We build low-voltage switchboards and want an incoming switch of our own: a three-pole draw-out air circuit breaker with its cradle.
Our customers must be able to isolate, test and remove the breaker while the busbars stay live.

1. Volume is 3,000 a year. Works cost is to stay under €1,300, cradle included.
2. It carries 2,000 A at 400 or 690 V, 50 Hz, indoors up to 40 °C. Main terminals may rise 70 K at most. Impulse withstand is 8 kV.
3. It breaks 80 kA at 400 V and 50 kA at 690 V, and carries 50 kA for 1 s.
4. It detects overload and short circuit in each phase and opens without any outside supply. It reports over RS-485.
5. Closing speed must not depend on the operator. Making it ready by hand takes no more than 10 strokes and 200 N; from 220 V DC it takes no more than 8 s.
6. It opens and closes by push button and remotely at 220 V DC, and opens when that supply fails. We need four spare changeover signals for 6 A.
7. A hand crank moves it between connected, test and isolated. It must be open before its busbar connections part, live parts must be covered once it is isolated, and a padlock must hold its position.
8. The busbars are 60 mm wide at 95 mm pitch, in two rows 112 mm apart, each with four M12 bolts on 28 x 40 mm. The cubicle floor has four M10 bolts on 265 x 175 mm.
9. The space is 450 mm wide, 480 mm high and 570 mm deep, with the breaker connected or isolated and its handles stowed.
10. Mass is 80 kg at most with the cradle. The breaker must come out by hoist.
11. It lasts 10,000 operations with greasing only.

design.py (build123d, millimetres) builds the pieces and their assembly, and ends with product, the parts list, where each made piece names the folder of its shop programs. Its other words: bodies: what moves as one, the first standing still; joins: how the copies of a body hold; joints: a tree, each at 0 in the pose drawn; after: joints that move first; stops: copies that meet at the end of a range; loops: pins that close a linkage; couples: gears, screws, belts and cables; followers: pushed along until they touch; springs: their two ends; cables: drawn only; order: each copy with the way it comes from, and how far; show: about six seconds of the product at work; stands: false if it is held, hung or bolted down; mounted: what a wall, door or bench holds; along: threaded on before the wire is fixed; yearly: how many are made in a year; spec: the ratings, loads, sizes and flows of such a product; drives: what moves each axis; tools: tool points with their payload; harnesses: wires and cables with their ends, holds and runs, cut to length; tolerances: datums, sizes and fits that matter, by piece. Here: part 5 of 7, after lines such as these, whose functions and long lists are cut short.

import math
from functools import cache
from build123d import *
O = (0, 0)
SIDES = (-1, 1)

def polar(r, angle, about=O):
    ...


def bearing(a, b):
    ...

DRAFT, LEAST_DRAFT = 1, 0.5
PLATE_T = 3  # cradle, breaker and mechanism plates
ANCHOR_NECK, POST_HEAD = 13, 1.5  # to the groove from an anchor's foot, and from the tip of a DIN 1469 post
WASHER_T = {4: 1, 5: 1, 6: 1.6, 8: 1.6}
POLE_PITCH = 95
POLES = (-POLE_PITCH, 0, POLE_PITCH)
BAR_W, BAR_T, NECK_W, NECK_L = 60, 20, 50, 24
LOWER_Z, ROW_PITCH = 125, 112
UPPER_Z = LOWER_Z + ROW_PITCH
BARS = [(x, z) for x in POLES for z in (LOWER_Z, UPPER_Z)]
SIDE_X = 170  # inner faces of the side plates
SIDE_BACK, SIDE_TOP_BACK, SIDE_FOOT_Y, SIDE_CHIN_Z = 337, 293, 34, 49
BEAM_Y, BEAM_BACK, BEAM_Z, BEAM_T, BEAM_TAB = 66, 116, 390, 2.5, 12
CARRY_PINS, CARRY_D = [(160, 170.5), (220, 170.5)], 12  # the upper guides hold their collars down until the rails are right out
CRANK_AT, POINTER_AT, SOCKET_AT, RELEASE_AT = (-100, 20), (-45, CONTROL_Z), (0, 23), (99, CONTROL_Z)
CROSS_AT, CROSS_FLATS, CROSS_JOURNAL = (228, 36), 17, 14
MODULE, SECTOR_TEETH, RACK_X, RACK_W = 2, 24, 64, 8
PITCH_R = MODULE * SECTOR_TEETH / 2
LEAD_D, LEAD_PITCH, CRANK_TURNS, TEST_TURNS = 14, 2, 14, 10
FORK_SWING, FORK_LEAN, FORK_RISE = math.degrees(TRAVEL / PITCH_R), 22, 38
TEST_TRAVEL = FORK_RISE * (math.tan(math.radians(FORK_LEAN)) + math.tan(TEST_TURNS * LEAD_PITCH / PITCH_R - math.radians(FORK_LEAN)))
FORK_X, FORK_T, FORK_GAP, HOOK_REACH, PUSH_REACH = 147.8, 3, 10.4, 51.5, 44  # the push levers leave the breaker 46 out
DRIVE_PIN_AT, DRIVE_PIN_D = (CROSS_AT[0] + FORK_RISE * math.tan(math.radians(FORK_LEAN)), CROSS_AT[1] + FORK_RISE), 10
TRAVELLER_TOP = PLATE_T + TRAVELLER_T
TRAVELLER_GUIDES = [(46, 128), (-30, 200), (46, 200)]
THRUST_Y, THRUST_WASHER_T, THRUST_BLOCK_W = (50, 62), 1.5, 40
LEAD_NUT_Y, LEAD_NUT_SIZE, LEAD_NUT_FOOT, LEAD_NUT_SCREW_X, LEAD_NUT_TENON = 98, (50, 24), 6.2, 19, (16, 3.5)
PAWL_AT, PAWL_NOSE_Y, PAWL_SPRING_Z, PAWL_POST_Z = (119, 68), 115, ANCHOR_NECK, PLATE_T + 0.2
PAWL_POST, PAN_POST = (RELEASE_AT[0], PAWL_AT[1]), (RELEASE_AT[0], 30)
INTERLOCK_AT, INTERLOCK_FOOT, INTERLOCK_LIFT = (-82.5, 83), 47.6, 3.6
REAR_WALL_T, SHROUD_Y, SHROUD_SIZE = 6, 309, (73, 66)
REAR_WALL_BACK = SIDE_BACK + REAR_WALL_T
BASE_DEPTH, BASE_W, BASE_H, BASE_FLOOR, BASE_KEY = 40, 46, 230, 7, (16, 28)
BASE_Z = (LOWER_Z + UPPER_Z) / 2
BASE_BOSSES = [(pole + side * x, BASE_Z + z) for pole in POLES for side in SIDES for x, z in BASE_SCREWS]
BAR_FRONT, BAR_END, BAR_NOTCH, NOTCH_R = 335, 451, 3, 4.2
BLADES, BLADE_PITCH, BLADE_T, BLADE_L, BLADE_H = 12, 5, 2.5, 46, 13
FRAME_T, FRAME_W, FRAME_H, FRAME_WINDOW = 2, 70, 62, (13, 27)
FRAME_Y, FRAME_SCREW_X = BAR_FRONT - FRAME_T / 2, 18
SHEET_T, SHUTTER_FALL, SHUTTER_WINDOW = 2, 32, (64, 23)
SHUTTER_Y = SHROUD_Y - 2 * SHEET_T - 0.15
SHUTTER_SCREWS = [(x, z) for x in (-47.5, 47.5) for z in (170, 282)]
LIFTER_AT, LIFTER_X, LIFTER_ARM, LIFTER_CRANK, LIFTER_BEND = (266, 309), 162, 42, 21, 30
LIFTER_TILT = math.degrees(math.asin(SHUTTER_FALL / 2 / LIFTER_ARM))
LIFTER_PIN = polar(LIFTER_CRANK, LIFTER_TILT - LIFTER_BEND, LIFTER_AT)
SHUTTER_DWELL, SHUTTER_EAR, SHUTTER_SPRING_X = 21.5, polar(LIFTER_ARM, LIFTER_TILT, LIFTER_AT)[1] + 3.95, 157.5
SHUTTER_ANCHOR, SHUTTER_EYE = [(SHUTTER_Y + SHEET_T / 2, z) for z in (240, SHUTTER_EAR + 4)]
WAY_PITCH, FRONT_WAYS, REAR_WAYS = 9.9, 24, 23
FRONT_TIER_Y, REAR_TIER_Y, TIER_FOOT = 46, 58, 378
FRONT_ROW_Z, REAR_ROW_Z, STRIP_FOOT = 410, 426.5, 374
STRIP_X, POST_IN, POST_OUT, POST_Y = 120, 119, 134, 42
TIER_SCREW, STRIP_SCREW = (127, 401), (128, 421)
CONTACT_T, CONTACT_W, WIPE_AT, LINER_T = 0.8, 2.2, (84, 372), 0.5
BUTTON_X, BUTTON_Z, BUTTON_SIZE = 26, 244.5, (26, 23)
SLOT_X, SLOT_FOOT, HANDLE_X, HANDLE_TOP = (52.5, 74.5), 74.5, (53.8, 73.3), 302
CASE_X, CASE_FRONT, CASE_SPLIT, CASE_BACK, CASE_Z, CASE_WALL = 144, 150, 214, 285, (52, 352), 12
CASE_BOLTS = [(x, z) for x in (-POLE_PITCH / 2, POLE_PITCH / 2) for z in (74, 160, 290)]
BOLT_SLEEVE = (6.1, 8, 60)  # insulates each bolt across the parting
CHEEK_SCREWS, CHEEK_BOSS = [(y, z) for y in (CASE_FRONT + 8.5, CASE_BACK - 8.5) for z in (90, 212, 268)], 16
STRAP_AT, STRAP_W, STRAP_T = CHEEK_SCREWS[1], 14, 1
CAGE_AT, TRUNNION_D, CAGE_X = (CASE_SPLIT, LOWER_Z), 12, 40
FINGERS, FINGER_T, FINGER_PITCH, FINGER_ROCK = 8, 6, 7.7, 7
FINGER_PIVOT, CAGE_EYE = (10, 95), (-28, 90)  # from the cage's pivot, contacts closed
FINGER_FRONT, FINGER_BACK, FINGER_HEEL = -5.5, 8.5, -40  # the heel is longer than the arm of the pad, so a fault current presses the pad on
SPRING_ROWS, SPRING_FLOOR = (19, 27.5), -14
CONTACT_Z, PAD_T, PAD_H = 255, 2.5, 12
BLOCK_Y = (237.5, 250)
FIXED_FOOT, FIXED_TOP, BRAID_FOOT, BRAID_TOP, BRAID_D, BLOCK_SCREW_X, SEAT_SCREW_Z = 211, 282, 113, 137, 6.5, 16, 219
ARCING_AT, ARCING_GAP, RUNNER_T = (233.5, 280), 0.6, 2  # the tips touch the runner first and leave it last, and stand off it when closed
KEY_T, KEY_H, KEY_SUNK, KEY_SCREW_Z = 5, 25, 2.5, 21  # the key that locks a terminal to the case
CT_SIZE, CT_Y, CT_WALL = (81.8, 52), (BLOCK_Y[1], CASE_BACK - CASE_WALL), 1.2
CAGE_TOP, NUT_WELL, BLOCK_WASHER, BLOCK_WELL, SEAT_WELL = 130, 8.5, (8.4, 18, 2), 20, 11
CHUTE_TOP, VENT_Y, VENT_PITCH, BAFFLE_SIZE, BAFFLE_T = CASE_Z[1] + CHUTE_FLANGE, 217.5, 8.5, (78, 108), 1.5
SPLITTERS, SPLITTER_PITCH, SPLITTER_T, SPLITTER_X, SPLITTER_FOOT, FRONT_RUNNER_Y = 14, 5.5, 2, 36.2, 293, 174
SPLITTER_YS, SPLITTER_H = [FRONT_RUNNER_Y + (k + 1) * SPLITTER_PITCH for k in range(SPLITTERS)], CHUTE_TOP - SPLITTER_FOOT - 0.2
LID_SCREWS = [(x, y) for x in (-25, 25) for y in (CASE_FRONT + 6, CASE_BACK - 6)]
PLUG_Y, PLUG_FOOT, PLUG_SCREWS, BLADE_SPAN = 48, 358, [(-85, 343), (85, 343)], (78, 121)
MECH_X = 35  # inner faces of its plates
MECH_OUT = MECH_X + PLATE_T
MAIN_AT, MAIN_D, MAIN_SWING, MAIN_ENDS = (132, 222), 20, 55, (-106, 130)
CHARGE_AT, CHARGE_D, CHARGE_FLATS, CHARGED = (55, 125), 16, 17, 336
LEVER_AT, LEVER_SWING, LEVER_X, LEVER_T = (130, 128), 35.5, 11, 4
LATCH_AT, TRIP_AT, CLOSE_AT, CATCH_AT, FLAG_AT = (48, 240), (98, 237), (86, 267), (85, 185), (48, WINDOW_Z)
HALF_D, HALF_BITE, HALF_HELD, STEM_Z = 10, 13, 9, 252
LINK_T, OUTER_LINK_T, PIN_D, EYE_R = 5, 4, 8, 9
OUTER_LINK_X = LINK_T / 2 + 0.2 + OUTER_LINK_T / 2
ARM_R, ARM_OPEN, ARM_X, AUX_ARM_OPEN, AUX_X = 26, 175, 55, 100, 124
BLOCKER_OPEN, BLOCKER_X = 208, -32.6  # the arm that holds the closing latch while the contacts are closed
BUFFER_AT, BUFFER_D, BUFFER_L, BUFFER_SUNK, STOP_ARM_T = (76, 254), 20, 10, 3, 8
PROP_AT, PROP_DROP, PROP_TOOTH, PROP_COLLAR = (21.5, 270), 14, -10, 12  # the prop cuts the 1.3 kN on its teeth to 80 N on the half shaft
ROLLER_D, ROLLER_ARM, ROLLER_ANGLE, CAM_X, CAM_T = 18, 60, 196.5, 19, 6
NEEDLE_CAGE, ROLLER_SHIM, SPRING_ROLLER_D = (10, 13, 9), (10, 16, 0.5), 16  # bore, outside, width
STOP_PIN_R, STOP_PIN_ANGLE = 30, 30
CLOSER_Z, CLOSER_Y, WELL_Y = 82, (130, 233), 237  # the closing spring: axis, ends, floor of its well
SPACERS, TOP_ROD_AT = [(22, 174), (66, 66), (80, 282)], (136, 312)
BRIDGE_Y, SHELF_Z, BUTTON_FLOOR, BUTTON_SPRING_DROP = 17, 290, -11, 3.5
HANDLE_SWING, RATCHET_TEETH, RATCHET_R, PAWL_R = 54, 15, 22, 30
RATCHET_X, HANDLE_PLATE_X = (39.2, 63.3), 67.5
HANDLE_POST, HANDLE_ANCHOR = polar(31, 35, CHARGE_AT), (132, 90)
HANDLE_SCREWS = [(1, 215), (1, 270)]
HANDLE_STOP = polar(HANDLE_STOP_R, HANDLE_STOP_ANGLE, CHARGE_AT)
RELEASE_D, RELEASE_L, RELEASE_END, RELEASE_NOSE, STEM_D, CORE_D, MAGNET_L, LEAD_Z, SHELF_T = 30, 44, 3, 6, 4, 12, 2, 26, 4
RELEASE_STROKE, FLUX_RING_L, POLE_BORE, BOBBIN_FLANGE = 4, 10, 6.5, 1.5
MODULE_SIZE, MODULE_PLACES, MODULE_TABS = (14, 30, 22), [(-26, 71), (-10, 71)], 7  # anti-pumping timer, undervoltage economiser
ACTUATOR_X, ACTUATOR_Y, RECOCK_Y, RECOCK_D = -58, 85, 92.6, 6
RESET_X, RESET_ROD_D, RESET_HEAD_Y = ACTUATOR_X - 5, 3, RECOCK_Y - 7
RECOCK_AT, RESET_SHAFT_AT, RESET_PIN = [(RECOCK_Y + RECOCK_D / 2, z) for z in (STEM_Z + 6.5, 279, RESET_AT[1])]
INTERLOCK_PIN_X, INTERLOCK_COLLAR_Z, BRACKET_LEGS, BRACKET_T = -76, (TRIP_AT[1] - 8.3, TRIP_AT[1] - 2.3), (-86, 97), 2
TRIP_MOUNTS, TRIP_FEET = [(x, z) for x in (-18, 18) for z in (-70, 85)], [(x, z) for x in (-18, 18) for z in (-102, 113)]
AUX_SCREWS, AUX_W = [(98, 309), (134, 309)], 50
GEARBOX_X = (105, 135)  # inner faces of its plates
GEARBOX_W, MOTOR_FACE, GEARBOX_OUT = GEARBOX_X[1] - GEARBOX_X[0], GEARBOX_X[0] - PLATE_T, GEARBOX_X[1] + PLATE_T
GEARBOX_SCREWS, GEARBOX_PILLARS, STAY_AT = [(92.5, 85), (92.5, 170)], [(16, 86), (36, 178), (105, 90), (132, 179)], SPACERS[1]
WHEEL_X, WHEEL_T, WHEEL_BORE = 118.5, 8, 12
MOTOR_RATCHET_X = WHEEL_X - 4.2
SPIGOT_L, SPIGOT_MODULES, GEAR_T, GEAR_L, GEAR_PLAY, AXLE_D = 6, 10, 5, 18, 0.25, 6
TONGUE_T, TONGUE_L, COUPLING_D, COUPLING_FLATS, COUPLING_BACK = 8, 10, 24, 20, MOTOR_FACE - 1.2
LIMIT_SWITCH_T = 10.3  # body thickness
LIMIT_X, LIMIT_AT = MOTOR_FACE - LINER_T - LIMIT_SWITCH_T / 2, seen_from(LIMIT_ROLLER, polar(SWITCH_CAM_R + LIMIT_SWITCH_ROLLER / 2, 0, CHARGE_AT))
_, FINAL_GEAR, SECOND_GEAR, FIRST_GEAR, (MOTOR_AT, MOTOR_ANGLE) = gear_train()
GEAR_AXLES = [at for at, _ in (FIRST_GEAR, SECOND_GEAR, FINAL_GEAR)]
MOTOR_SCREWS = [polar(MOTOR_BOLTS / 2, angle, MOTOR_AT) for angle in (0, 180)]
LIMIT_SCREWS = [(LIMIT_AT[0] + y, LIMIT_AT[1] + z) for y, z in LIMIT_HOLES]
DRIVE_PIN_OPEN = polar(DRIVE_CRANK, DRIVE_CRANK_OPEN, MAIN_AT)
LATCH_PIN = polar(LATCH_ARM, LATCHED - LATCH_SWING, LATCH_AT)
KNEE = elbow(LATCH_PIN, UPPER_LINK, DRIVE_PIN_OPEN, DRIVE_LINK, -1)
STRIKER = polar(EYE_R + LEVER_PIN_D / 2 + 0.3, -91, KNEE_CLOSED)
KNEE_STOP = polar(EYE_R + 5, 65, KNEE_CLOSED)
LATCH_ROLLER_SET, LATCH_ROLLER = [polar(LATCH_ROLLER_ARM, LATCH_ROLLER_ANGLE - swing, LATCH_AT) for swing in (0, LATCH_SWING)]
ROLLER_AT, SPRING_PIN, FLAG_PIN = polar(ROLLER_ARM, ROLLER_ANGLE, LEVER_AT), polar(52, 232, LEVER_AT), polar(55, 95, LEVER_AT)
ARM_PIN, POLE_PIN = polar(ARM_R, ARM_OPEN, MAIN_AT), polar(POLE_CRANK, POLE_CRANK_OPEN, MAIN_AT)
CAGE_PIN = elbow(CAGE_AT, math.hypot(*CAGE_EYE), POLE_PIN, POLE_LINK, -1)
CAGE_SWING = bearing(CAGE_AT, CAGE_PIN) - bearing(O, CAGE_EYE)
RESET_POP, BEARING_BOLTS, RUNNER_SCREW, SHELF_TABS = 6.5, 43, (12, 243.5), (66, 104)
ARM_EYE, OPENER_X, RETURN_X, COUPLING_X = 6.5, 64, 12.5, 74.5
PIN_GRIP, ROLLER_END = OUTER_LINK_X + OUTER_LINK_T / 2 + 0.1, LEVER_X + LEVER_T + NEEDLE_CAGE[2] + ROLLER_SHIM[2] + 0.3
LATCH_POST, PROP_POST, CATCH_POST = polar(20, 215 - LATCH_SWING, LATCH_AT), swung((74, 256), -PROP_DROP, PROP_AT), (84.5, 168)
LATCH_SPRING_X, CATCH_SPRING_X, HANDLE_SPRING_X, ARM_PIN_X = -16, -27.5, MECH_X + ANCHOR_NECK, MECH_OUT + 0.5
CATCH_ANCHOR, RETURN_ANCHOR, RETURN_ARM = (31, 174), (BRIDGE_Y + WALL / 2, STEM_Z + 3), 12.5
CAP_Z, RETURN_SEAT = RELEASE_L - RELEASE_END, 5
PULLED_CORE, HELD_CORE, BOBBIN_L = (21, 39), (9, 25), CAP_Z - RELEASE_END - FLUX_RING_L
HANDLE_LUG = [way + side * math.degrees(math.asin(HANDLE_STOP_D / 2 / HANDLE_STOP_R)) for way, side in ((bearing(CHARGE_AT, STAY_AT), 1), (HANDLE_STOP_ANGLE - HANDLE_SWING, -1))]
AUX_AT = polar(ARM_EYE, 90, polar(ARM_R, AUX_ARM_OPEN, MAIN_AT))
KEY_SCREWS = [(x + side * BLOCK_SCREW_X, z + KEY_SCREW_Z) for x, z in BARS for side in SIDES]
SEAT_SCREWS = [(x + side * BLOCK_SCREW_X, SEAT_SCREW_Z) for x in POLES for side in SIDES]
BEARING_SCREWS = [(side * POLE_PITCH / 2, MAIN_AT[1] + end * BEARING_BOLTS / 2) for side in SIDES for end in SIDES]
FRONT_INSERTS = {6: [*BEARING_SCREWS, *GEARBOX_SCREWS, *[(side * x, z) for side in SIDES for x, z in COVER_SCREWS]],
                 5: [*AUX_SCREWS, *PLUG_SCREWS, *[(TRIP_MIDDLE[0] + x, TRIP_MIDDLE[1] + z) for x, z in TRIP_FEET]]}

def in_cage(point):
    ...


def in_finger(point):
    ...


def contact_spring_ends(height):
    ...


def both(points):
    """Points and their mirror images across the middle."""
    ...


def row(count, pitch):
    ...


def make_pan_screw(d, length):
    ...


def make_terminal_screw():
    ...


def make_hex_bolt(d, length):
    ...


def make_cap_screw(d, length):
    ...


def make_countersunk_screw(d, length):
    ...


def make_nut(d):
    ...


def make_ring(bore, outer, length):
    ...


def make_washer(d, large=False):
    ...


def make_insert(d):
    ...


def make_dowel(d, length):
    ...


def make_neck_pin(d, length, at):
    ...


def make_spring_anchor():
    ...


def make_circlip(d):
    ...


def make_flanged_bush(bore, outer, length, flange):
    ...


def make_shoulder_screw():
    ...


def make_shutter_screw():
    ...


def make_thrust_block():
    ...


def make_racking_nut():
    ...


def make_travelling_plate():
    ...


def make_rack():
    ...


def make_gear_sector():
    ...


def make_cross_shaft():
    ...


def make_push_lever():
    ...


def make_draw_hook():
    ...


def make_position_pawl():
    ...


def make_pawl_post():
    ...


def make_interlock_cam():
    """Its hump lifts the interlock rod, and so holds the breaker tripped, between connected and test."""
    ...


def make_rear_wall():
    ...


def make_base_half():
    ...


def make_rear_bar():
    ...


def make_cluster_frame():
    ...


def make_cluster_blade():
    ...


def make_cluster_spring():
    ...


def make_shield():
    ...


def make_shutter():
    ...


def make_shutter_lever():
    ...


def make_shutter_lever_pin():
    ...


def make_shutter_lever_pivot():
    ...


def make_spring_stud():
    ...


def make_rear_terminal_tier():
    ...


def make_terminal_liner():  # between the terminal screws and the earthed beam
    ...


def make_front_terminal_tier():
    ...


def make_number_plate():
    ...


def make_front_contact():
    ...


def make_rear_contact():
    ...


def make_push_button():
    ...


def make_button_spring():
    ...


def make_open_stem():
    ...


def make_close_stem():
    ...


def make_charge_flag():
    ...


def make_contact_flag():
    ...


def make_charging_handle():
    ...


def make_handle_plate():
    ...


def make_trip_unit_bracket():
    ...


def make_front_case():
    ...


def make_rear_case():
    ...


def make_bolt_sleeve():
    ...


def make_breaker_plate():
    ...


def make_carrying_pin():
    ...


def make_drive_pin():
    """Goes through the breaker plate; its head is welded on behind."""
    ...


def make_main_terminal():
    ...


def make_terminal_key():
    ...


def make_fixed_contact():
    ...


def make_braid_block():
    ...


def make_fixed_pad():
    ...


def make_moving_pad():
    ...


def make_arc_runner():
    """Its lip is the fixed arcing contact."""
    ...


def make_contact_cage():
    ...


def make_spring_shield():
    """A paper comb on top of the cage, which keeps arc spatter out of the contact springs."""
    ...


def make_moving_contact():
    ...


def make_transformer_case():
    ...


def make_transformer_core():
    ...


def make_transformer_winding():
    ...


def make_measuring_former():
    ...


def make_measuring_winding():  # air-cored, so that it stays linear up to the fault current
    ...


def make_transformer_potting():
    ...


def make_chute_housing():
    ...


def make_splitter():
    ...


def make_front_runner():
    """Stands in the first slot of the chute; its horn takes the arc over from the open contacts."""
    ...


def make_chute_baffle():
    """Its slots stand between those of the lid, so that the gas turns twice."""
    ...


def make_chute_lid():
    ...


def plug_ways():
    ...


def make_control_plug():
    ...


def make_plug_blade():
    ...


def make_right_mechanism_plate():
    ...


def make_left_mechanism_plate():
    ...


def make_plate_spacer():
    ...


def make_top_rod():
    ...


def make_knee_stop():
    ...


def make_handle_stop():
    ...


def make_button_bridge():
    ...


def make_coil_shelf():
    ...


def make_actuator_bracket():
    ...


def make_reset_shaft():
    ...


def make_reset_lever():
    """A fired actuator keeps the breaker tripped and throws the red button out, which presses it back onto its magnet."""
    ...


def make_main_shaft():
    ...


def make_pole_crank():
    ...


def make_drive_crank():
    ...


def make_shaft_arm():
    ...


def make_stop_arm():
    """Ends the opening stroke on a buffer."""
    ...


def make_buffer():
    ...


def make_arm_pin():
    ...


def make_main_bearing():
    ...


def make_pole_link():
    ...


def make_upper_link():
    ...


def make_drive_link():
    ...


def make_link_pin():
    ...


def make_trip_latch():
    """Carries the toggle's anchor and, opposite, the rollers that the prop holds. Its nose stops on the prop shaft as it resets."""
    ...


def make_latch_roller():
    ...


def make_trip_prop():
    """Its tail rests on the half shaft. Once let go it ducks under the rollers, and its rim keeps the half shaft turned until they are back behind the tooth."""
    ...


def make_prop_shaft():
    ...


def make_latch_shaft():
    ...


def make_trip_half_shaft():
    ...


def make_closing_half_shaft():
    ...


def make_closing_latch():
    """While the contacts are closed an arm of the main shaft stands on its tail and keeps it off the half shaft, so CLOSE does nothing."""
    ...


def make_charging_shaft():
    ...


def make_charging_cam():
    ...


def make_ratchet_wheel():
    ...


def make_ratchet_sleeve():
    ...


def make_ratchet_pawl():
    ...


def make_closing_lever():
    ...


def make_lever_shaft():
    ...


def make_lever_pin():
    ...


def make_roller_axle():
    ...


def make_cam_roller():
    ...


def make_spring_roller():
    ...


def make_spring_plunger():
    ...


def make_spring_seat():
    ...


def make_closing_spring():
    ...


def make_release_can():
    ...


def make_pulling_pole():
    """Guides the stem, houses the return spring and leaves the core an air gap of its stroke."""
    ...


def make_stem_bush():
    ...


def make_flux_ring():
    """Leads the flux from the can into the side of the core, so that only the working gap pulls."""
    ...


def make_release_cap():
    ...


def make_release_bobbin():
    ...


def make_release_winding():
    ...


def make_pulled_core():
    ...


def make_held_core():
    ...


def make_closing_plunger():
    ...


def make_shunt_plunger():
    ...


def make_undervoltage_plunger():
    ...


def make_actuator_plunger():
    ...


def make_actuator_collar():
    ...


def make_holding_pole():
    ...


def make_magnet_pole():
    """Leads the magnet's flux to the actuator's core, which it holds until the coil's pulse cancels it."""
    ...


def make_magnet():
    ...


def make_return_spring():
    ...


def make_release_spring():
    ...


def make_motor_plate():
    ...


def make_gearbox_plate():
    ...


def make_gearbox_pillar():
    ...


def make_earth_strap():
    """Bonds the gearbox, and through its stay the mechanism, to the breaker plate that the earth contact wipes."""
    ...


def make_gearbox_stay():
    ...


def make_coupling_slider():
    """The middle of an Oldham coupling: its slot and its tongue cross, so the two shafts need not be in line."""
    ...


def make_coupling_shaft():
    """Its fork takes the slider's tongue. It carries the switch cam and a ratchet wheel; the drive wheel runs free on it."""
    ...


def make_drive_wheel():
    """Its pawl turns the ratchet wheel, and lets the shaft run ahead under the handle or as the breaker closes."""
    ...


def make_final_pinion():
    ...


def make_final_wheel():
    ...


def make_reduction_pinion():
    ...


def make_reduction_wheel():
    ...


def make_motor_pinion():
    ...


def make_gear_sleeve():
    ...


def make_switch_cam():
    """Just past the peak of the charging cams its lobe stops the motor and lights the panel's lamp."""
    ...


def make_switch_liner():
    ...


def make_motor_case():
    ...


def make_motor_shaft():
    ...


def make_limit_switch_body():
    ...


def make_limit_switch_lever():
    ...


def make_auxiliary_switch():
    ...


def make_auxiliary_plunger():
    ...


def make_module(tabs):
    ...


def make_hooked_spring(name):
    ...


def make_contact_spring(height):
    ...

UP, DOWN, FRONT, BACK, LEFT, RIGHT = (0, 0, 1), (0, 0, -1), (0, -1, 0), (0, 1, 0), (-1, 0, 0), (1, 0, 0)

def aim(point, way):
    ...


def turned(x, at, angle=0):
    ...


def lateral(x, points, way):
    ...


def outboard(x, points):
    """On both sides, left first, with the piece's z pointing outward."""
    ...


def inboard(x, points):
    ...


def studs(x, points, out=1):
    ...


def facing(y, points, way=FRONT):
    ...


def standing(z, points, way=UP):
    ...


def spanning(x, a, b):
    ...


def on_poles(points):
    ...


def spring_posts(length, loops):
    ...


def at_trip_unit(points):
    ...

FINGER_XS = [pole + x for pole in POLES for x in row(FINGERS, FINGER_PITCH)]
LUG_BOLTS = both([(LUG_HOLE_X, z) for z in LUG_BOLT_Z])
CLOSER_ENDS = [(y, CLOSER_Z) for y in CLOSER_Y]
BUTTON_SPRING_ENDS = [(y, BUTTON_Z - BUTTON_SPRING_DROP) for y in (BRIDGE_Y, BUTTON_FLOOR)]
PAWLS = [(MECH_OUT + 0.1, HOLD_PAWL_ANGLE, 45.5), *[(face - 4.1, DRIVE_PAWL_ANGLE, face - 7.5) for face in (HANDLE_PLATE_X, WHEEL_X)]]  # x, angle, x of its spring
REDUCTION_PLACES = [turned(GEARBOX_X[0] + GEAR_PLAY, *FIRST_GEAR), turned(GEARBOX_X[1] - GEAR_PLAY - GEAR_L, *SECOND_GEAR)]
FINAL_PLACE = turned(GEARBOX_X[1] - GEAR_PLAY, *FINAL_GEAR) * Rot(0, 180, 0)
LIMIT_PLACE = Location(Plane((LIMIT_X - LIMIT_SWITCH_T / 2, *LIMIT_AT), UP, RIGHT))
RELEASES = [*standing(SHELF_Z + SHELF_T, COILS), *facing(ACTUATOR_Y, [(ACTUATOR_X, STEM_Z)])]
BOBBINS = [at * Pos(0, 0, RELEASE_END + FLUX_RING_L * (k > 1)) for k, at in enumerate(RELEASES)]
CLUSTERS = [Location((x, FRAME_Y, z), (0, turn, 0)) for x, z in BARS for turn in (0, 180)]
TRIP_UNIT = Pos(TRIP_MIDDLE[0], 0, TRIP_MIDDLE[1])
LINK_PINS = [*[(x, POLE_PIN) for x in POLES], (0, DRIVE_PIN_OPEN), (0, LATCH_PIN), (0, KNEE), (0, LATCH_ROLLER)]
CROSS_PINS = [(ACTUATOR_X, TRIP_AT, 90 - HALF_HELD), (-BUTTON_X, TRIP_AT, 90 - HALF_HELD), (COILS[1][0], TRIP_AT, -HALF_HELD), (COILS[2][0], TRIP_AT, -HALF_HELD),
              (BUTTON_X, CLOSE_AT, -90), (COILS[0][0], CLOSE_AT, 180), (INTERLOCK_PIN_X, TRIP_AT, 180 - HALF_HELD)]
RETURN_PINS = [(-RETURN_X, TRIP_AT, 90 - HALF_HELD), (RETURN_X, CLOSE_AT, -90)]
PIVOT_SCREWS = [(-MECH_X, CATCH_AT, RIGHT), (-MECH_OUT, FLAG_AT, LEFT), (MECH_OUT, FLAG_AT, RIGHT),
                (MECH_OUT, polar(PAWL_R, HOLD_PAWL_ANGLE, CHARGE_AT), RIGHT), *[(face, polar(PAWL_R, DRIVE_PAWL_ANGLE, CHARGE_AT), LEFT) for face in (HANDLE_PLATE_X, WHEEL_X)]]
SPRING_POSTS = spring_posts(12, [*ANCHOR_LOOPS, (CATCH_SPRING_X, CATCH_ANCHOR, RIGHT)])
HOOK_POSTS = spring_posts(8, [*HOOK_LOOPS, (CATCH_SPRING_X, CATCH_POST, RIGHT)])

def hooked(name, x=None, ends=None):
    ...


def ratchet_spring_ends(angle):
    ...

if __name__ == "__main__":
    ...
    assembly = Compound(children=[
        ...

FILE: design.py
        Pos(SOCKET_AT[0], THRUST_Y[0], SOCKET_AT[1]) * make_thrust_block(),  # Thrust block-1
        facing(THRUST_Y[0], [SOCKET_AT])[0] * make_flanged_bush(LEAD_D, LEAD_D + 2, 12, 22),  # Thrust bush-1
        facing(THRUST_Y[1], [SOCKET_AT], BACK)[0] * make_ring(LEAD_D, 26, THRUST_WASHER_T),  # Thrust washer-1
        facing(THRUST_Y[1] + THRUST_WASHER_T + 0.1, [SOCKET_AT], BACK)[0] * make_circlip(LEAD_D),  # Thrust circlip-1
        Pos(SOCKET_AT[0], LEAD_NUT_Y, SOCKET_AT[1]) * make_racking_nut(),  # Racking nut-1
        *[at * make_cap_screw(5, 10) for at in standing(TRAVELLER_TOP + LEAD_NUT_FOOT, both([(LEAD_NUT_SCREW_X, LEAD_NUT_Y)]))],  # Nut screw
        Pos(0, 0, PLATE_T) * make_travelling_plate(),  # Travelling plate-1
        *[Pos(side * RACK_X, CROSS_AT[0], CROSS_AT[1] - PITCH_R) * make_rack() for side in SIDES],  # Rack
        turned(0, CROSS_AT, -FORK_LEAN) * make_cross_shaft(),  # Cross shaft-1
        *[turned(side * RACK_X, CROSS_AT) * make_gear_sector() for side in SIDES],  # Gear sector
        *[turned(side * (FORK_X + FORK_T / 2), CROSS_AT, -FORK_LEAN) * make_draw_hook() for side in SIDES],  # Draw hook
        *[turned(side * (FORK_X + 1.5 * FORK_T), CROSS_AT, -FORK_LEAN) * make_push_lever() for side in SIDES],  # Push lever
        Pos(*PAWL_AT, PLATE_T) * make_position_pawl(),  # Position pawl-1
        Pos(*PAWL_POST, PAWL_POST_Z) * make_pawl_post(),  # Pawl post-1
        Pos(*PAN_POST, 0) * make_spring_anchor(),  # Pan post-1
        hooked("Pawl spring") * make_hooked_spring("Pawl spring"),  # Pawl spring-1
        Pos(INTERLOCK_AT[0], INTERLOCK_AT[1] - TEST_TRAVEL / 2, 0) * make_interlock_cam(),  # Interlock cam-1
        *[at * make_shoulder_screw() for at in standing(PLATE_T, [*TRAVELLER_GUIDES, PAWL_AT])],  # Shoulder screw

        Pos(0, SIDE_BACK, 0) * make_rear_wall(),  # Rear wall-1
        *[at * make_insert(6) for at in facing(SHROUD_Y, SHUTTER_SCREWS, BACK) + facing(REAR_WALL_BACK, BASE_BOSSES)],  # Wall insert
        *[at * make_washer(8) for at in facing(SIDE_BACK - PLATE_T, LUG_BOLTS) + facing(REAR_WALL_BACK, LUG_BOLTS, BACK)],  # Lug washer
        *[at * make_hex_bolt(8, 25) for at in facing(SIDE_BACK - PLATE_T - WASHER_T[8], LUG_BOLTS)],  # Lug bolt
        *[at * make_nut(8) for at in facing(REAR_WALL_BACK + WASHER_T[8], LUG_BOLTS, BACK)],  # Lug nut
        *[Location((x, REAR_WALL_BACK, BASE_Z), (0, turn, 0)) * make_base_half() for x in POLES for turn in (180, 0)],  # Base half
        *[at * make_washer(6) for at in facing(REAR_WALL_BACK + BASE_FLOOR, BASE_BOSSES, BACK)],  # Base washer
        *[at * make_cap_screw(6, 16) for at in facing(REAR_WALL_BACK + BASE_FLOOR + WASHER_T[6], BASE_BOSSES, BACK)],  # Base screw
        *[Pos(x, BAR_FRONT, z) * make_rear_bar() for x, z in BARS],  # Rear bar
        *[Pos(x, FRAME_Y, z) * make_cluster_frame() for x, z in BARS],  # Cluster frame
        *[at * make_pan_screw(4, 10) for at in facing(BAR_FRONT - FRAME_T, [(x + side * FRAME_SCREW_X, z) for x, z in BARS for side in SIDES])],  # Frame screw
        *[at * Pos(x, 0, BAR_T / 2) * make_cluster_blade() for at in CLUSTERS for x in row(BLADES, BLADE_PITCH)],  # Cluster blade
        *[at * Pos(0, 0, BAR_T / 2 + BLADE_H) * make_cluster_spring() for at in CLUSTERS],  # Cluster spring
        Pos(0, SHROUD_Y - SHEET_T, 0) * make_shield(),  # Shield-1
        Pos(0, SHUTTER_Y, 0) * make_shutter(),  # Shutter-1
        *[at * make_shutter_screw() for at in facing(SHROUD_Y - SHEET_T, SHUTTER_SCREWS)],  # Shutter screw
        *[turned(side * (LIFTER_X + PLATE_T / 2), LIFTER_AT, LIFTER_TILT) * make_shutter_lever() for side in SIDES],  # Shutter lever
        *[at * make_shutter_lever_pin() for at in studs(LIFTER_X, [LIFTER_PIN], -1)],  # Shutter lever pin
        *[at * make_shutter_lever_pivot() for at in studs(SIDE_X, [LIFTER_AT])],  # Shutter lever pivot
        *[at * make_circlip(10) for at in inboard(LIFTER_X - 0.1, [LIFTER_AT])],  # Pivot circlip
        *[at * make_spring_stud() for at in studs(SIDE_X, [SHUTTER_ANCHOR], -1)],  # Spring stud
        *[hooked("Shutter spring", side * SHUTTER_SPRING_X) * make_hooked_spring("Shutter spring") for side in SIDES],  # Shutter spring

        Pos(0, BEAM_Y, 0) * make_terminal_liner(),  # Terminal liner-1
        Pos() * make_rear_terminal_tier(),  # Rear terminal tier-1
        Pos() * make_front_terminal_tier(),  # Front terminal tier-1
        Pos() * make_number_plate(),  # Number plate-1
        *[Pos(x, 0, 0) * make_rear_contact() for x in row(REAR_WAYS, WAY_PITCH)],  # Rear contact
        *[Pos(x, 0, 0) * make_front_contact() for x in row(FRONT_WAYS, WAY_PITCH)],  # Front contact

        *[at * make_terminal_screw() for at in facing(REAR_TIER_Y - CONTACT_T, [(x, REAR_ROW_Z) for x in row(REAR_WAYS, WAY_PITCH)])],  # Terminal screw
        *[at * make_terminal_screw() for at in facing(FRONT_TIER_Y - CONTACT_T, [(x, FRONT_ROW_Z) for x in row(FRONT_WAYS, WAY_PITCH)])],  # Terminal screw
        *[at * make_pan_screw(4, 20) for at in facing(POST_Y + 3, both([TIER_SCREW]))],  # Tier screw
        *[at * make_washer(4, large=True) for at in facing(REAR_TIER_Y, both([STRIP_SCREW]))],  # Strip washer
        *[at * make_pan_screw(4, 14) for at in facing(REAR_TIER_Y - WASHER_T[4], both([STRIP_SCREW]))],  # Strip screw

        Pos() * make_rear_case(),  # Rear case-1
        Pos() * make_front_case(),  # Front case-1
        *[at * make_insert(6) for at in facing(CASE_FRONT, FRONT_INSERTS[6], BACK)],  # Front insert
        *[at * make_insert(5) for at in facing(CASE_FRONT, FRONT_INSERTS[5], BACK)],  # Accessory insert
        *[at * make_insert(6) for at in facing(CASE_BACK, KEY_SCREWS)],  # Key insert
        *[at * make_insert(6) for at in facing(BLOCK_Y[1], SEAT_SCREWS, BACK)],  # Seat insert
        *[at * make_insert(6) for at in inboard(CASE_X, CHEEK_SCREWS)],  # Side insert
        *[at * make_insert(5) for at in standing(CASE_Z[1], on_poles(LID_SCREWS), DOWN)],  # Lid insert
        *[at * make_washer(6) for at in facing(CASE_FRONT - PLATE_T, CASE_BOLTS) + facing(CASE_BACK - NUT_WELL, CASE_BOLTS, BACK)],  # Case washer
        *[at * make_cap_screw(6, 140) for at in facing(CASE_FRONT - PLATE_T - WASHER_T[6], CASE_BOLTS)],  # Case bolt
        *[at * make_bolt_sleeve() for at in facing(CASE_SPLIT - BOLT_SLEEVE[2] / 2 + 0.2, CASE_BOLTS, BACK)],  # Bolt sleeve
        *[at * make_nut(6) for at in facing(CASE_BACK - NUT_WELL + WASHER_T[6], CASE_BOLTS, BACK)],  # Case nut
        *[Pos(side * (CASE_X + PLATE_T / 2), 0, 0) * make_breaker_plate() for side in SIDES],  # Breaker plate
        *[at * Pos(0, 0, STRAP_T * (k == 7)) * make_pan_screw(6, 12) for k, at in enumerate(outboard(CASE_X + PLATE_T, CHEEK_SCREWS))],  # Breaker plate screw
        *[at * make_carrying_pin() for at in studs(CASE_X + PLATE_T, CARRY_PINS)],  # Carrying pin
        *[at * make_drive_pin() for at in studs(CASE_X + PLATE_T, [DRIVE_PIN_AT])],  # Drive pin
        *[Pos(x, BLOCK_Y[1], z) * make_main_terminal() for x, z in BARS],  # Main terminal
        *[Pos(x, CASE_BACK, z) * make_terminal_key() for x, z in BARS],  # Terminal key
        *[at * make_washer(6) for at in facing(CASE_BACK + KEY_T, KEY_SCREWS, BACK)],  # Key washer
        *[at * make_cap_screw(6, 16) for at in facing(CASE_BACK + KEY_T + WASHER_T[6], KEY_SCREWS, BACK)],  # Key screw
        *[Pos(x, CT_Y[0], LOWER_Z) * make_transformer_case() for x in POLES],  # Transformer case
        *[Pos(x, CT_Y[0], LOWER_Z) * make_transformer_core() for x in POLES],  # Transformer core
        *[Pos(x, CT_Y[0], LOWER_Z) * make_transformer_winding() for x in POLES],  # Transformer winding
        *[Pos(x, CT_Y[0], LOWER_Z) * make_measuring_former() for x in POLES],  # Measuring former
        *[Pos(x, CT_Y[0], LOWER_Z) * make_measuring_winding() for x in POLES],  # Measuring winding
        *[Pos(x, CT_Y[0], LOWER_Z) * make_transformer_potting() for x in POLES],  # Transformer potting
        *[Pos(x, BLOCK_Y[1], UPPER_Z) * make_fixed_contact() for x in POLES],  # Fixed contact
        *[at * make_cap_screw(6, 16) for at in facing(BLOCK_Y[1] - 6, SEAT_SCREWS)],  # Seat screw
        *[Pos(x, BLOCK_Y[0] - PAD_T, CONTACT_Z) * make_fixed_pad() for x in POLES],  # Fixed pad
        *[Pos(x, 0, FIXED_TOP) * make_arc_runner() for x in POLES],  # Arc runner
        *[at * make_pan_screw(4, 8) for at in standing(FIXED_TOP + RUNNER_T, on_poles(both([RUNNER_SCREW])))],  # Runner screw
        *[Pos(x, BLOCK_Y[1], LOWER_Z) * make_braid_block() for x in POLES],  # Braid block
        *[at * make_ring(*BLOCK_WASHER) for z in (LOWER_Z, UPPER_Z) for at in facing(BLOCK_Y[1] - 4, on_poles(both([(BLOCK_SCREW_X, z)])))],  # Block washer
        *[at * make_cap_screw(8, 20) for z in (LOWER_Z, UPPER_Z) for at in facing(BLOCK_Y[1] - 4 - BLOCK_WASHER[2], on_poles(both([(BLOCK_SCREW_X, z)])))],  # Block screw
        *[turned(x, CAGE_AT, CAGE_SWING) * make_contact_cage() for x in POLES],  # Contact cage
        *[turned(x, in_cage((0, CAGE_TOP)), CAGE_SWING + DRAFT) * make_spring_shield() for x in POLES],  # Spring shield
        *[turned(x, in_finger(O), CAGE_SWING - FINGER_ROCK) * make_moving_contact() for x in FINGER_XS],  # Moving contact
        *[turned(x, in_finger((FINGER_BACK, CONTACT_Z - LOWER_Z - FINGER_PIVOT[1])), CAGE_SWING - FINGER_ROCK) * make_moving_pad() for x in FINGER_XS],  # Moving pad
        *[aim((x - CAGE_X, *in_finger(O)), RIGHT) * make_dowel(PIN_D, 2 * CAGE_X) for x in POLES],  # Contact pin
        *[aim((pole + x - WASHER_T[8] / 2, *in_finger(O)), RIGHT) * make_washer(8) for pole in POLES for x in row(FINGERS - 1, FINGER_PITCH)],  # Contact washer
        *[spanning(x, *contact_spring_ends(SPRING_ROWS[0])) * make_contact_spring(SPRING_ROWS[0]) for x in FINGER_XS],  # Lower contact spring
        *[spanning(x, *contact_spring_ends(SPRING_ROWS[1])) * make_contact_spring(SPRING_ROWS[1]) for x in FINGER_XS],  # Upper contact spring
        *[turned(x, POLE_PIN, bearing(POLE_PIN, CAGE_PIN)) * make_pole_link() for x in POLES],  # Pole link
        *[aim((x - 10, *CAGE_PIN), RIGHT) * make_dowel(PIN_D, 20) for x in POLES],  # Cage pin
        *[Pos(x, 0, 0) * make_chute_housing() for x in POLES],  # Chute housing
        *[Pos(x, y, SPLITTER_FOOT) * make_splitter() for x in POLES for y in SPLITTER_YS],  # Splitter
        *[Pos(x, FRONT_RUNNER_Y, SPLITTER_FOOT) * make_front_runner() for x in POLES],  # Front runner
        *[Pos(x, VENT_Y, CHUTE_TOP) * make_chute_baffle() for x in POLES],  # Chute baffle
        *[Pos(x, 0, CHUTE_TOP) * make_chute_lid() for x in POLES],  # Chute lid
        *[at * make_pan_screw(5, 20) for at in standing(CHUTE_TOP + 4, on_poles(LID_SCREWS))],  # Lid screw

        turned(0, MAIN_AT) * make_main_shaft(),  # Main shaft-1
        *[turned(x + side * OUTER_LINK_X, MAIN_AT) * make_pole_crank() for x in POLES[::2] for side in SIDES],  # Pole crank
        *[turned(side * OUTER_LINK_X, MAIN_AT) * make_drive_crank() for side in SIDES],  # Drive crank
        *[turned(x, MAIN_AT, angle) * make_shaft_arm() for x, angle in ((-ARM_X, 0), (ARM_X, 0), (AUX_X, AUX_ARM_OPEN - ARM_OPEN), (BLOCKER_X, BLOCKER_OPEN - ARM_OPEN))],  # Shaft arm
        *[turned(side * BUFFER_AT[0], MAIN_AT) * make_stop_arm() for side in SIDES],  # Stop arm
        *[at * make_buffer() for at in facing(CASE_FRONT + BUFFER_SUNK, both([BUFFER_AT]))],  # Buffer
        *[at * make_arm_pin() for at in outboard(ARM_PIN_X, [ARM_PIN])],  # Arm pin
        *[turned(side * POLE_PITCH / 2, MAIN_AT) * make_main_bearing() for side in SIDES],  # Main bearing
        *[at * make_cap_screw(6, 20) for at in facing(CASE_FRONT - 11, BEARING_SCREWS)],  # Bearing screw
        *[hooked("Opening spring", side * OPENER_X) * make_hooked_spring("Opening spring") for side in SIDES],  # Opening spring
        Pos(-MECH_X, 0, 0) * make_left_mechanism_plate(),  # Left mechanism plate-1
        Pos(MECH_X, 0, 0) * make_right_mechanism_plate(),  # Right mechanism plate-1
        *[turned(0, at) * make_plate_spacer() for at in SPACERS],  # Plate spacer
        *[at * make_pan_screw(5, 10) for at in lateral(-MECH_OUT, SPACERS, LEFT) + lateral(MECH_OUT, SPACERS[::2], RIGHT)],  # Spacer screw
        turned(0, TOP_ROD_AT) * make_top_rod(),  # Top rod-1
        turned(0, KNEE_STOP) * make_knee_stop(),  # Knee stop-1
        Pos(0, BRIDGE_Y, STEM_Z) * make_button_bridge(),  # Button bridge-1
        Pos(0, 0, SHELF_Z) * make_coil_shelf(),  # Coil shelf-1
        Pos(*MODULE_PLACES[0], SHELF_Z + SHELF_T) * make_module(3),  # Anti-pumping timer-1
        Pos(*MODULE_PLACES[1], SHELF_Z + SHELF_T) * make_module(4),  # Economiser-1
        *[at * make_pan_screw(4, 10) for at in standing(SHELF_Z, MODULE_PLACES, DOWN)],  # Module screw
        Pos(ACTUATOR_X, ACTUATOR_Y, STEM_Z) * make_actuator_bracket(),  # Actuator bracket-1
        turned(0, LATCH_AT) * make_trip_latch(),  # Trip latch-1
        turned(0, LATCH_AT) * make_latch_shaft(),  # Latch shaft-1
        spring_posts(20, [(LATCH_SPRING_X, LATCH_POST, LEFT)])[0] * make_neck_pin(4, 20, 20 - POST_HEAD),  # Latch post-1
        *[at * make_latch_roller() for at in outboard(OUTER_LINK_X - OUTER_LINK_T / 2, [LATCH_ROLLER])],  # Latch roller
        turned(0, PROP_AT) * make_prop_shaft(),  # Prop shaft-1
        *[turned(side * OUTER_LINK_X, PROP_AT, -PROP_DROP) * make_trip_prop() for side in SIDES],  # Trip prop
        aim((-7, *PROP_POST), RIGHT) * make_dowel(3, 14),  # Prop pin-1
        hooked("Prop spring") * make_hooked_spring("Prop spring"),  # Prop spring-1
        *[turned(side * OUTER_LINK_X, LATCH_PIN, bearing(LATCH_PIN, KNEE)) * make_upper_link() for side in SIDES],  # Upper link
        turned(0, KNEE, bearing(KNEE, DRIVE_PIN_OPEN)) * make_drive_link(),  # Drive link-1
        *[turned(x, at) * make_link_pin() for x, at in LINK_PINS],  # Link pin
        *[aim((x + PIN_GRIP, *at), RIGHT) * make_circlip(PIN_D) for x, at in LINK_PINS],  # Link circlip
        turned(0, TRIP_AT, -HALF_HELD) * make_trip_half_shaft(),  # Trip half shaft-1
        turned(0, CLOSE_AT) * make_closing_half_shaft(),  # Closing half shaft-1
        *[spanning(x, polar(-HALF_D / 2, way, at), at) * make_dowel(4, 26) for x, at, way in CROSS_PINS],  # Cross pin
        *[spanning(x, polar(-HALF_D / 2, way, at), at) * make_neck_pin(4, 20, HALF_D / 2 + RETURN_ARM) for x, at, way in RETURN_PINS],  # Return pin
        turned(0.1 - MECH_X, CATCH_AT) * make_closing_latch(),  # Closing latch-1
        turned(0, CHARGE_AT) * make_charging_shaft(),  # Charging shaft-1
        *[at * make_flanged_bush(CHARGE_D, 18, 12, 24) for at in outboard(MECH_OUT, [CHARGE_AT])],  # Charging bush
        *[turned(side * CAM_X, CHARGE_AT) * make_charging_cam() for side in SIDES],  # Charging cam
        aim((CAM_T / 2 - CAM_X, *polar(STOP_PIN_R, STOP_PIN_ANGLE - CHARGED, CHARGE_AT)), LEFT) * make_dowel(8, 18),  # Cam stop pin-1
        turned(0, LEVER_AT) * make_lever_shaft(),  # Lever shaft-1
        *[turned(side * (LEVER_X + LEVER_T / 2), LEVER_AT) * make_closing_lever() for side in SIDES],  # Closing lever
        *[turned(0, at) * make_lever_pin() for at in (STRIKER, SPRING_PIN)],  # Lever pin
        aim((LEVER_X, *FLAG_PIN), RIGHT) * make_dowel(6, 32),  # Flag pin-1
        turned(0, ROLLER_AT) * make_roller_axle(),  # Roller axle-1
        *[at * make_cam_roller() for at in outboard(LEVER_X + LEVER_T + 0.1, [ROLLER_AT])],  # Cam roller
        *[at * make_ring(*NEEDLE_CAGE) for at in outboard(LEVER_X + LEVER_T + 0.1, [ROLLER_AT])],  # Needle cage
        *[at * make_ring(*ROLLER_SHIM) for at in outboard(ROLLER_END - ROLLER_SHIM[2], [ROLLER_AT])],  # Roller shim
        *[at * make_circlip(10) for at in outboard(ROLLER_END + 0.1, [ROLLER_AT])],  # Roller circlip
        aim((0.1 - LEVER_X, *SPRING_PIN), RIGHT) * make_spring_roller(),  # Spring roller-1
        Pos(0, 0, CLOSER_Z) * make_spring_plunger(),  # Spring plunger-1
        Pos(0, 0, CLOSER_Z) * make_spring_seat(),  # Spring seat-1
        spanning(0, *CLOSER_ENDS) * make_closing_spring(),  # Closing spring-1
        *[turned(x, CHARGE_AT) * make_ratchet_wheel() for x in (*RATCHET_X, MOTOR_RATCHET_X)],  # Ratchet wheel
        aim((RATCHET_X[0] + 4, *CHARGE_AT), RIGHT) * make_ratchet_sleeve(),  # Ratchet sleeve-1
        *[turned(x, polar(PAWL_R, angle, CHARGE_AT), angle) * make_ratchet_pawl() for x, angle, _ in PAWLS],  # Ratchet pawl
        *[hooked("Ratchet spring", x, ratchet_spring_ends(angle)) * make_hooked_spring("Ratchet spring") for _, angle, x in PAWLS],  # Ratchet spring
        *[aim((x, *at), way) * make_shoulder_screw() for x, at, way in PIVOT_SCREWS],  # Shoulder screw
        *[at * make_neck_pin(3, 12, 12 - POST_HEAD) for at in SPRING_POSTS],  # Spring post
        *[at * make_neck_pin(3, 8, 8 - POST_HEAD) for at in HOOK_POSTS],  # Hook post
        turned(HANDLE_PLATE_X, CHARGE_AT) * make_handle_plate(),  # Handle plate-1
        turned(0, CHARGE_AT) * make_charging_handle(),  # Charging handle-1
        *[at * make_countersunk_screw(3, 6) for at in lateral(HANDLE_X[1], HANDLE_SCREWS, RIGHT)],  # Handle screw
        aim((HANDLE_PLATE_X + PLATE_T + 0.1, *CHARGE_AT), RIGHT) * make_circlip(12),  # Handle circlip-1
        aim((HANDLE_PLATE_X + PLATE_T, *HANDLE_POST), LEFT) * make_neck_pin(6, 25, HANDLE_PLATE_X + PLATE_T - HANDLE_SPRING_X),  # Handle post-1
        turned(0, HANDLE_STOP) * make_handle_stop(),  # Handle stop-1
        aim((MECH_X, *HANDLE_ANCHOR), RIGHT) * make_spring_anchor(),  # Handle anchor-1
        hooked("Handle spring") * make_hooked_spring("Handle spring"),  # Handle spring-1
        hooked("Trip latch spring") * make_hooked_spring("Trip latch spring"),  # Trip latch spring-1
        hooked("Closing latch spring") * make_hooked_spring("Closing latch spring"),  # Closing latch spring-1
        hooked("Trip shaft spring") * make_hooked_spring("Trip shaft spring"),  # Trip shaft spring-1
        hooked("Closing shaft spring") * make_hooked_spring("Closing shaft spring"),  # Closing shaft spring-1
        Pos(-BUTTON_X, 0, BUTTON_Z) * make_push_button(),  # Open button-1
        Pos(BUTTON_X, 0, BUTTON_Z) * make_push_button(),  # Close button-1
        Pos(-BUTTON_X, 0, STEM_Z) * make_open_stem(),  # Open stem-1
        Pos(BUTTON_X, 0, STEM_Z) * make_close_stem(),  # Close stem-1
        *[spanning(side * BUTTON_X, *BUTTON_SPRING_ENDS) * make_button_spring() for side in SIDES],  # Button spring
        turned(0, FLAG_AT) * make_contact_flag(),  # Contact flag-1
        turned(0, FLAG_AT) * make_charge_flag(),  # Charge flag-1

        *[at * make_release_can() for at in RELEASES],  # Release can
        *[at * make_pulling_pole() for at in RELEASES[:2]],  # Pulling pole
        *[at * make_stem_bush() for at in RELEASES[2:]],  # Stem bush
        *[at * Pos(0, 0, RELEASE_END + BOBBIN_L * (k < 2)) * make_flux_ring() for k, at in enumerate(RELEASES)],  # Flux ring
        *[at * make_release_bobbin() for at in BOBBINS],  # Release bobbin
        *[at * Pos(0, 0, BOBBIN_FLANGE) * make_release_winding() for at in BOBBINS[:2]],  # Release winding
        BOBBINS[2] * Pos(0, 0, BOBBIN_FLANGE) * make_release_winding(),  # Undervoltage winding-1
        BOBBINS[3] * Pos(0, 0, BOBBIN_FLANGE) * make_release_winding(),  # Actuator winding-1
        *[at * make_pulled_core() for at in RELEASES[:2]],  # Pulled core
        *[at * make_held_core() for at in RELEASES[2:]],  # Held core
        *[RELEASES[k] * Pos(0, 0, CAP_Z) * make_release_cap() for k in (0, 1, 3)],  # Release cap
        RELEASES[2] * Pos(0, 0, CAP_Z) * make_holding_pole(),  # Holding pole-1
        RELEASES[3] * Pos(0, 0, CAP_Z - MAGNET_L) * make_magnet(),  # Magnet-1
        RELEASES[3] * Pos(0, 0, HELD_CORE[1]) * make_magnet_pole(),  # Magnet pole-1
        *[at * Pos(0, 0, RETURN_SEAT) * make_return_spring() for at in RELEASES[:2]],  # Return spring
        *[at * Pos(0, 0, HELD_CORE[1]) * make_release_spring() for at in RELEASES[2:]],  # Release spring
        RELEASES[0] * make_closing_plunger(),  # Closing plunger-1
        RELEASES[1] * make_shunt_plunger(),  # Shunt plunger-1
        RELEASES[2] * make_undervoltage_plunger(),  # Undervoltage plunger-1
        RELEASES[3] * make_actuator_plunger(),  # Actuator plunger-1
        RELEASES[3] * make_actuator_collar(),  # Actuator collar-1
        turned(0, RESET_SHAFT_AT) * make_reset_shaft(),  # Reset shaft-1
        turned(RESET_X, RESET_SHAFT_AT) * make_reset_lever(),  # Reset lever-1
        aim((RESET_X + LINK_T / 2, *RESET_PIN), LEFT) * make_dowel(RECOCK_D, 40),  # Reset pin-1

        Pos(GEARBOX_X[0], 0, 0) * make_motor_plate(),  # Motor plate-1
        Pos(GEARBOX_X[1], 0, 0) * make_gearbox_plate(),  # Gearbox plate-1
        *[at * make_gearbox_pillar() for at in lateral(GEARBOX_X[0], GEARBOX_PILLARS, RIGHT)],  # Gearbox pillar
        Plane((MECH_OUT, *STAY_AT), (0, *polar(1, HANDLE_LUG[0])), RIGHT).location * make_gearbox_stay(),  # Gearbox stay-1
        Pos() * make_earth_strap(),  # Earth strap-1
        *[at * make_pan_screw(5, 10) for at in lateral(MOTOR_FACE, GEARBOX_PILLARS, LEFT) + lateral(GEARBOX_OUT, GEARBOX_PILLARS[:3], RIGHT) + lateral(GEARBOX_OUT + STRAP_T, GEARBOX_PILLARS[3:], RIGHT)],  # Pillar screw
        aim((GEARBOX_X[0], *STAY_AT), RIGHT) * make_pan_screw(5, 10),  # Stay screw-1
        *[at * make_cap_screw(6, 12) for at in facing(CASE_FRONT - PLATE_T, GEARBOX_SCREWS)],  # Gearbox screw
        turned(MOTOR_FACE, MOTOR_AT) * make_motor_case(),  # Motor case-1
        turned(MOTOR_FACE, MOTOR_AT) * make_motor_shaft(),  # Motor shaft-1
        *[at * make_pan_screw(4, 8) for at in lateral(GEARBOX_X[0], MOTOR_SCREWS, RIGHT)],  # Motor screw
        turned(GEARBOX_X[0], MOTOR_AT, MOTOR_ANGLE) * make_motor_pinion(),  # Motor pinion-1
        *[at * make_dowel(AXLE_D, 40) for at in lateral(MOTOR_FACE - 2, GEAR_AXLES, RIGHT)],  # Gear axle
        *[at * make_gear_sleeve() for at in lateral(GEARBOX_X[1], GEAR_AXLES[:1], LEFT) + lateral(GEARBOX_X[0], GEAR_AXLES[1:], RIGHT)],  # Gear sleeve
        *[at * make_reduction_pinion() for at in REDUCTION_PLACES],  # Reduction pinion
        *[at * make_reduction_wheel() for at in REDUCTION_PLACES],  # Reduction wheel
        FINAL_PLACE * make_final_pinion(),  # Final pinion-1
        FINAL_PLACE * make_final_wheel(),  # Final wheel-1
        turned(WHEEL_X, CHARGE_AT) * make_drive_wheel(),  # Drive wheel-1
        aim((WHEEL_X, *CHARGE_AT), RIGHT) * make_ring(WHEEL_BORE, WHEEL_BORE + 2, WHEEL_T),  # Wheel bush-1
        turned(0, CHARGE_AT) * make_coupling_shaft(),  # Coupling shaft-1
        turned(COUPLING_X, CHARGE_AT) * make_coupling_slider(),  # Coupling slider-1
        aim((MOTOR_FACE, *CHARGE_AT), LEFT) * make_flanged_bush(CHARGE_D, CHARGE_D + 2, 12, 24),  # Inner bush-1
        aim((GEARBOX_OUT, *CHARGE_AT), RIGHT) * make_flanged_bush(WHEEL_BORE, WHEEL_BORE + 2, 12, 20),  # Outer bush-1
        aim((GEARBOX_OUT + 1.2, *CHARGE_AT), RIGHT) * make_circlip(WHEEL_BORE),  # Coupling circlip-1
        turned(COUPLING_BACK, CHARGE_AT) * make_switch_cam(),  # Switch cam-1
        turned(MOTOR_FACE, LIMIT_AT) * make_switch_liner(),  # Switch liner-1
        LIMIT_PLACE * make_limit_switch_body(),  # Limit switch-1
        LIMIT_PLACE * make_limit_switch_lever(),  # Limit switch lever-1
        *[at * make_pan_screw(3, 14) for at in lateral(LIMIT_X - LIMIT_SWITCH_T / 2, LIMIT_SCREWS, LEFT)],  # Switch screw

        turned(AUX_X, AUX_AT) * make_auxiliary_switch(),  # Auxiliary switch-1
        turned(AUX_X, AUX_AT) * make_auxiliary_plunger(),  # Auxiliary plunger-1
        Pos() * make_control_plug(),  # Control plug-1
        *[Pos(*at, WIPE_AT[1]) * make_plug_blade() for at in plug_ways()],  # Plug blade
        *[at * make_pan_screw(5, 10) for at in facing(CASE_FRONT - 3, AUX_SCREWS) + facing(CASE_FRONT - 2.9, PLUG_SCREWS)],  # Mounting screw
        *[at * make_cap_screw(5, 10) for at in facing(CASE_FRONT - BRACKET_T, at_trip_unit(TRIP_FEET))],  # Bracket screw

        TRIP_UNIT * make_trip_unit_bracket(),  # Trip unit bracket-1
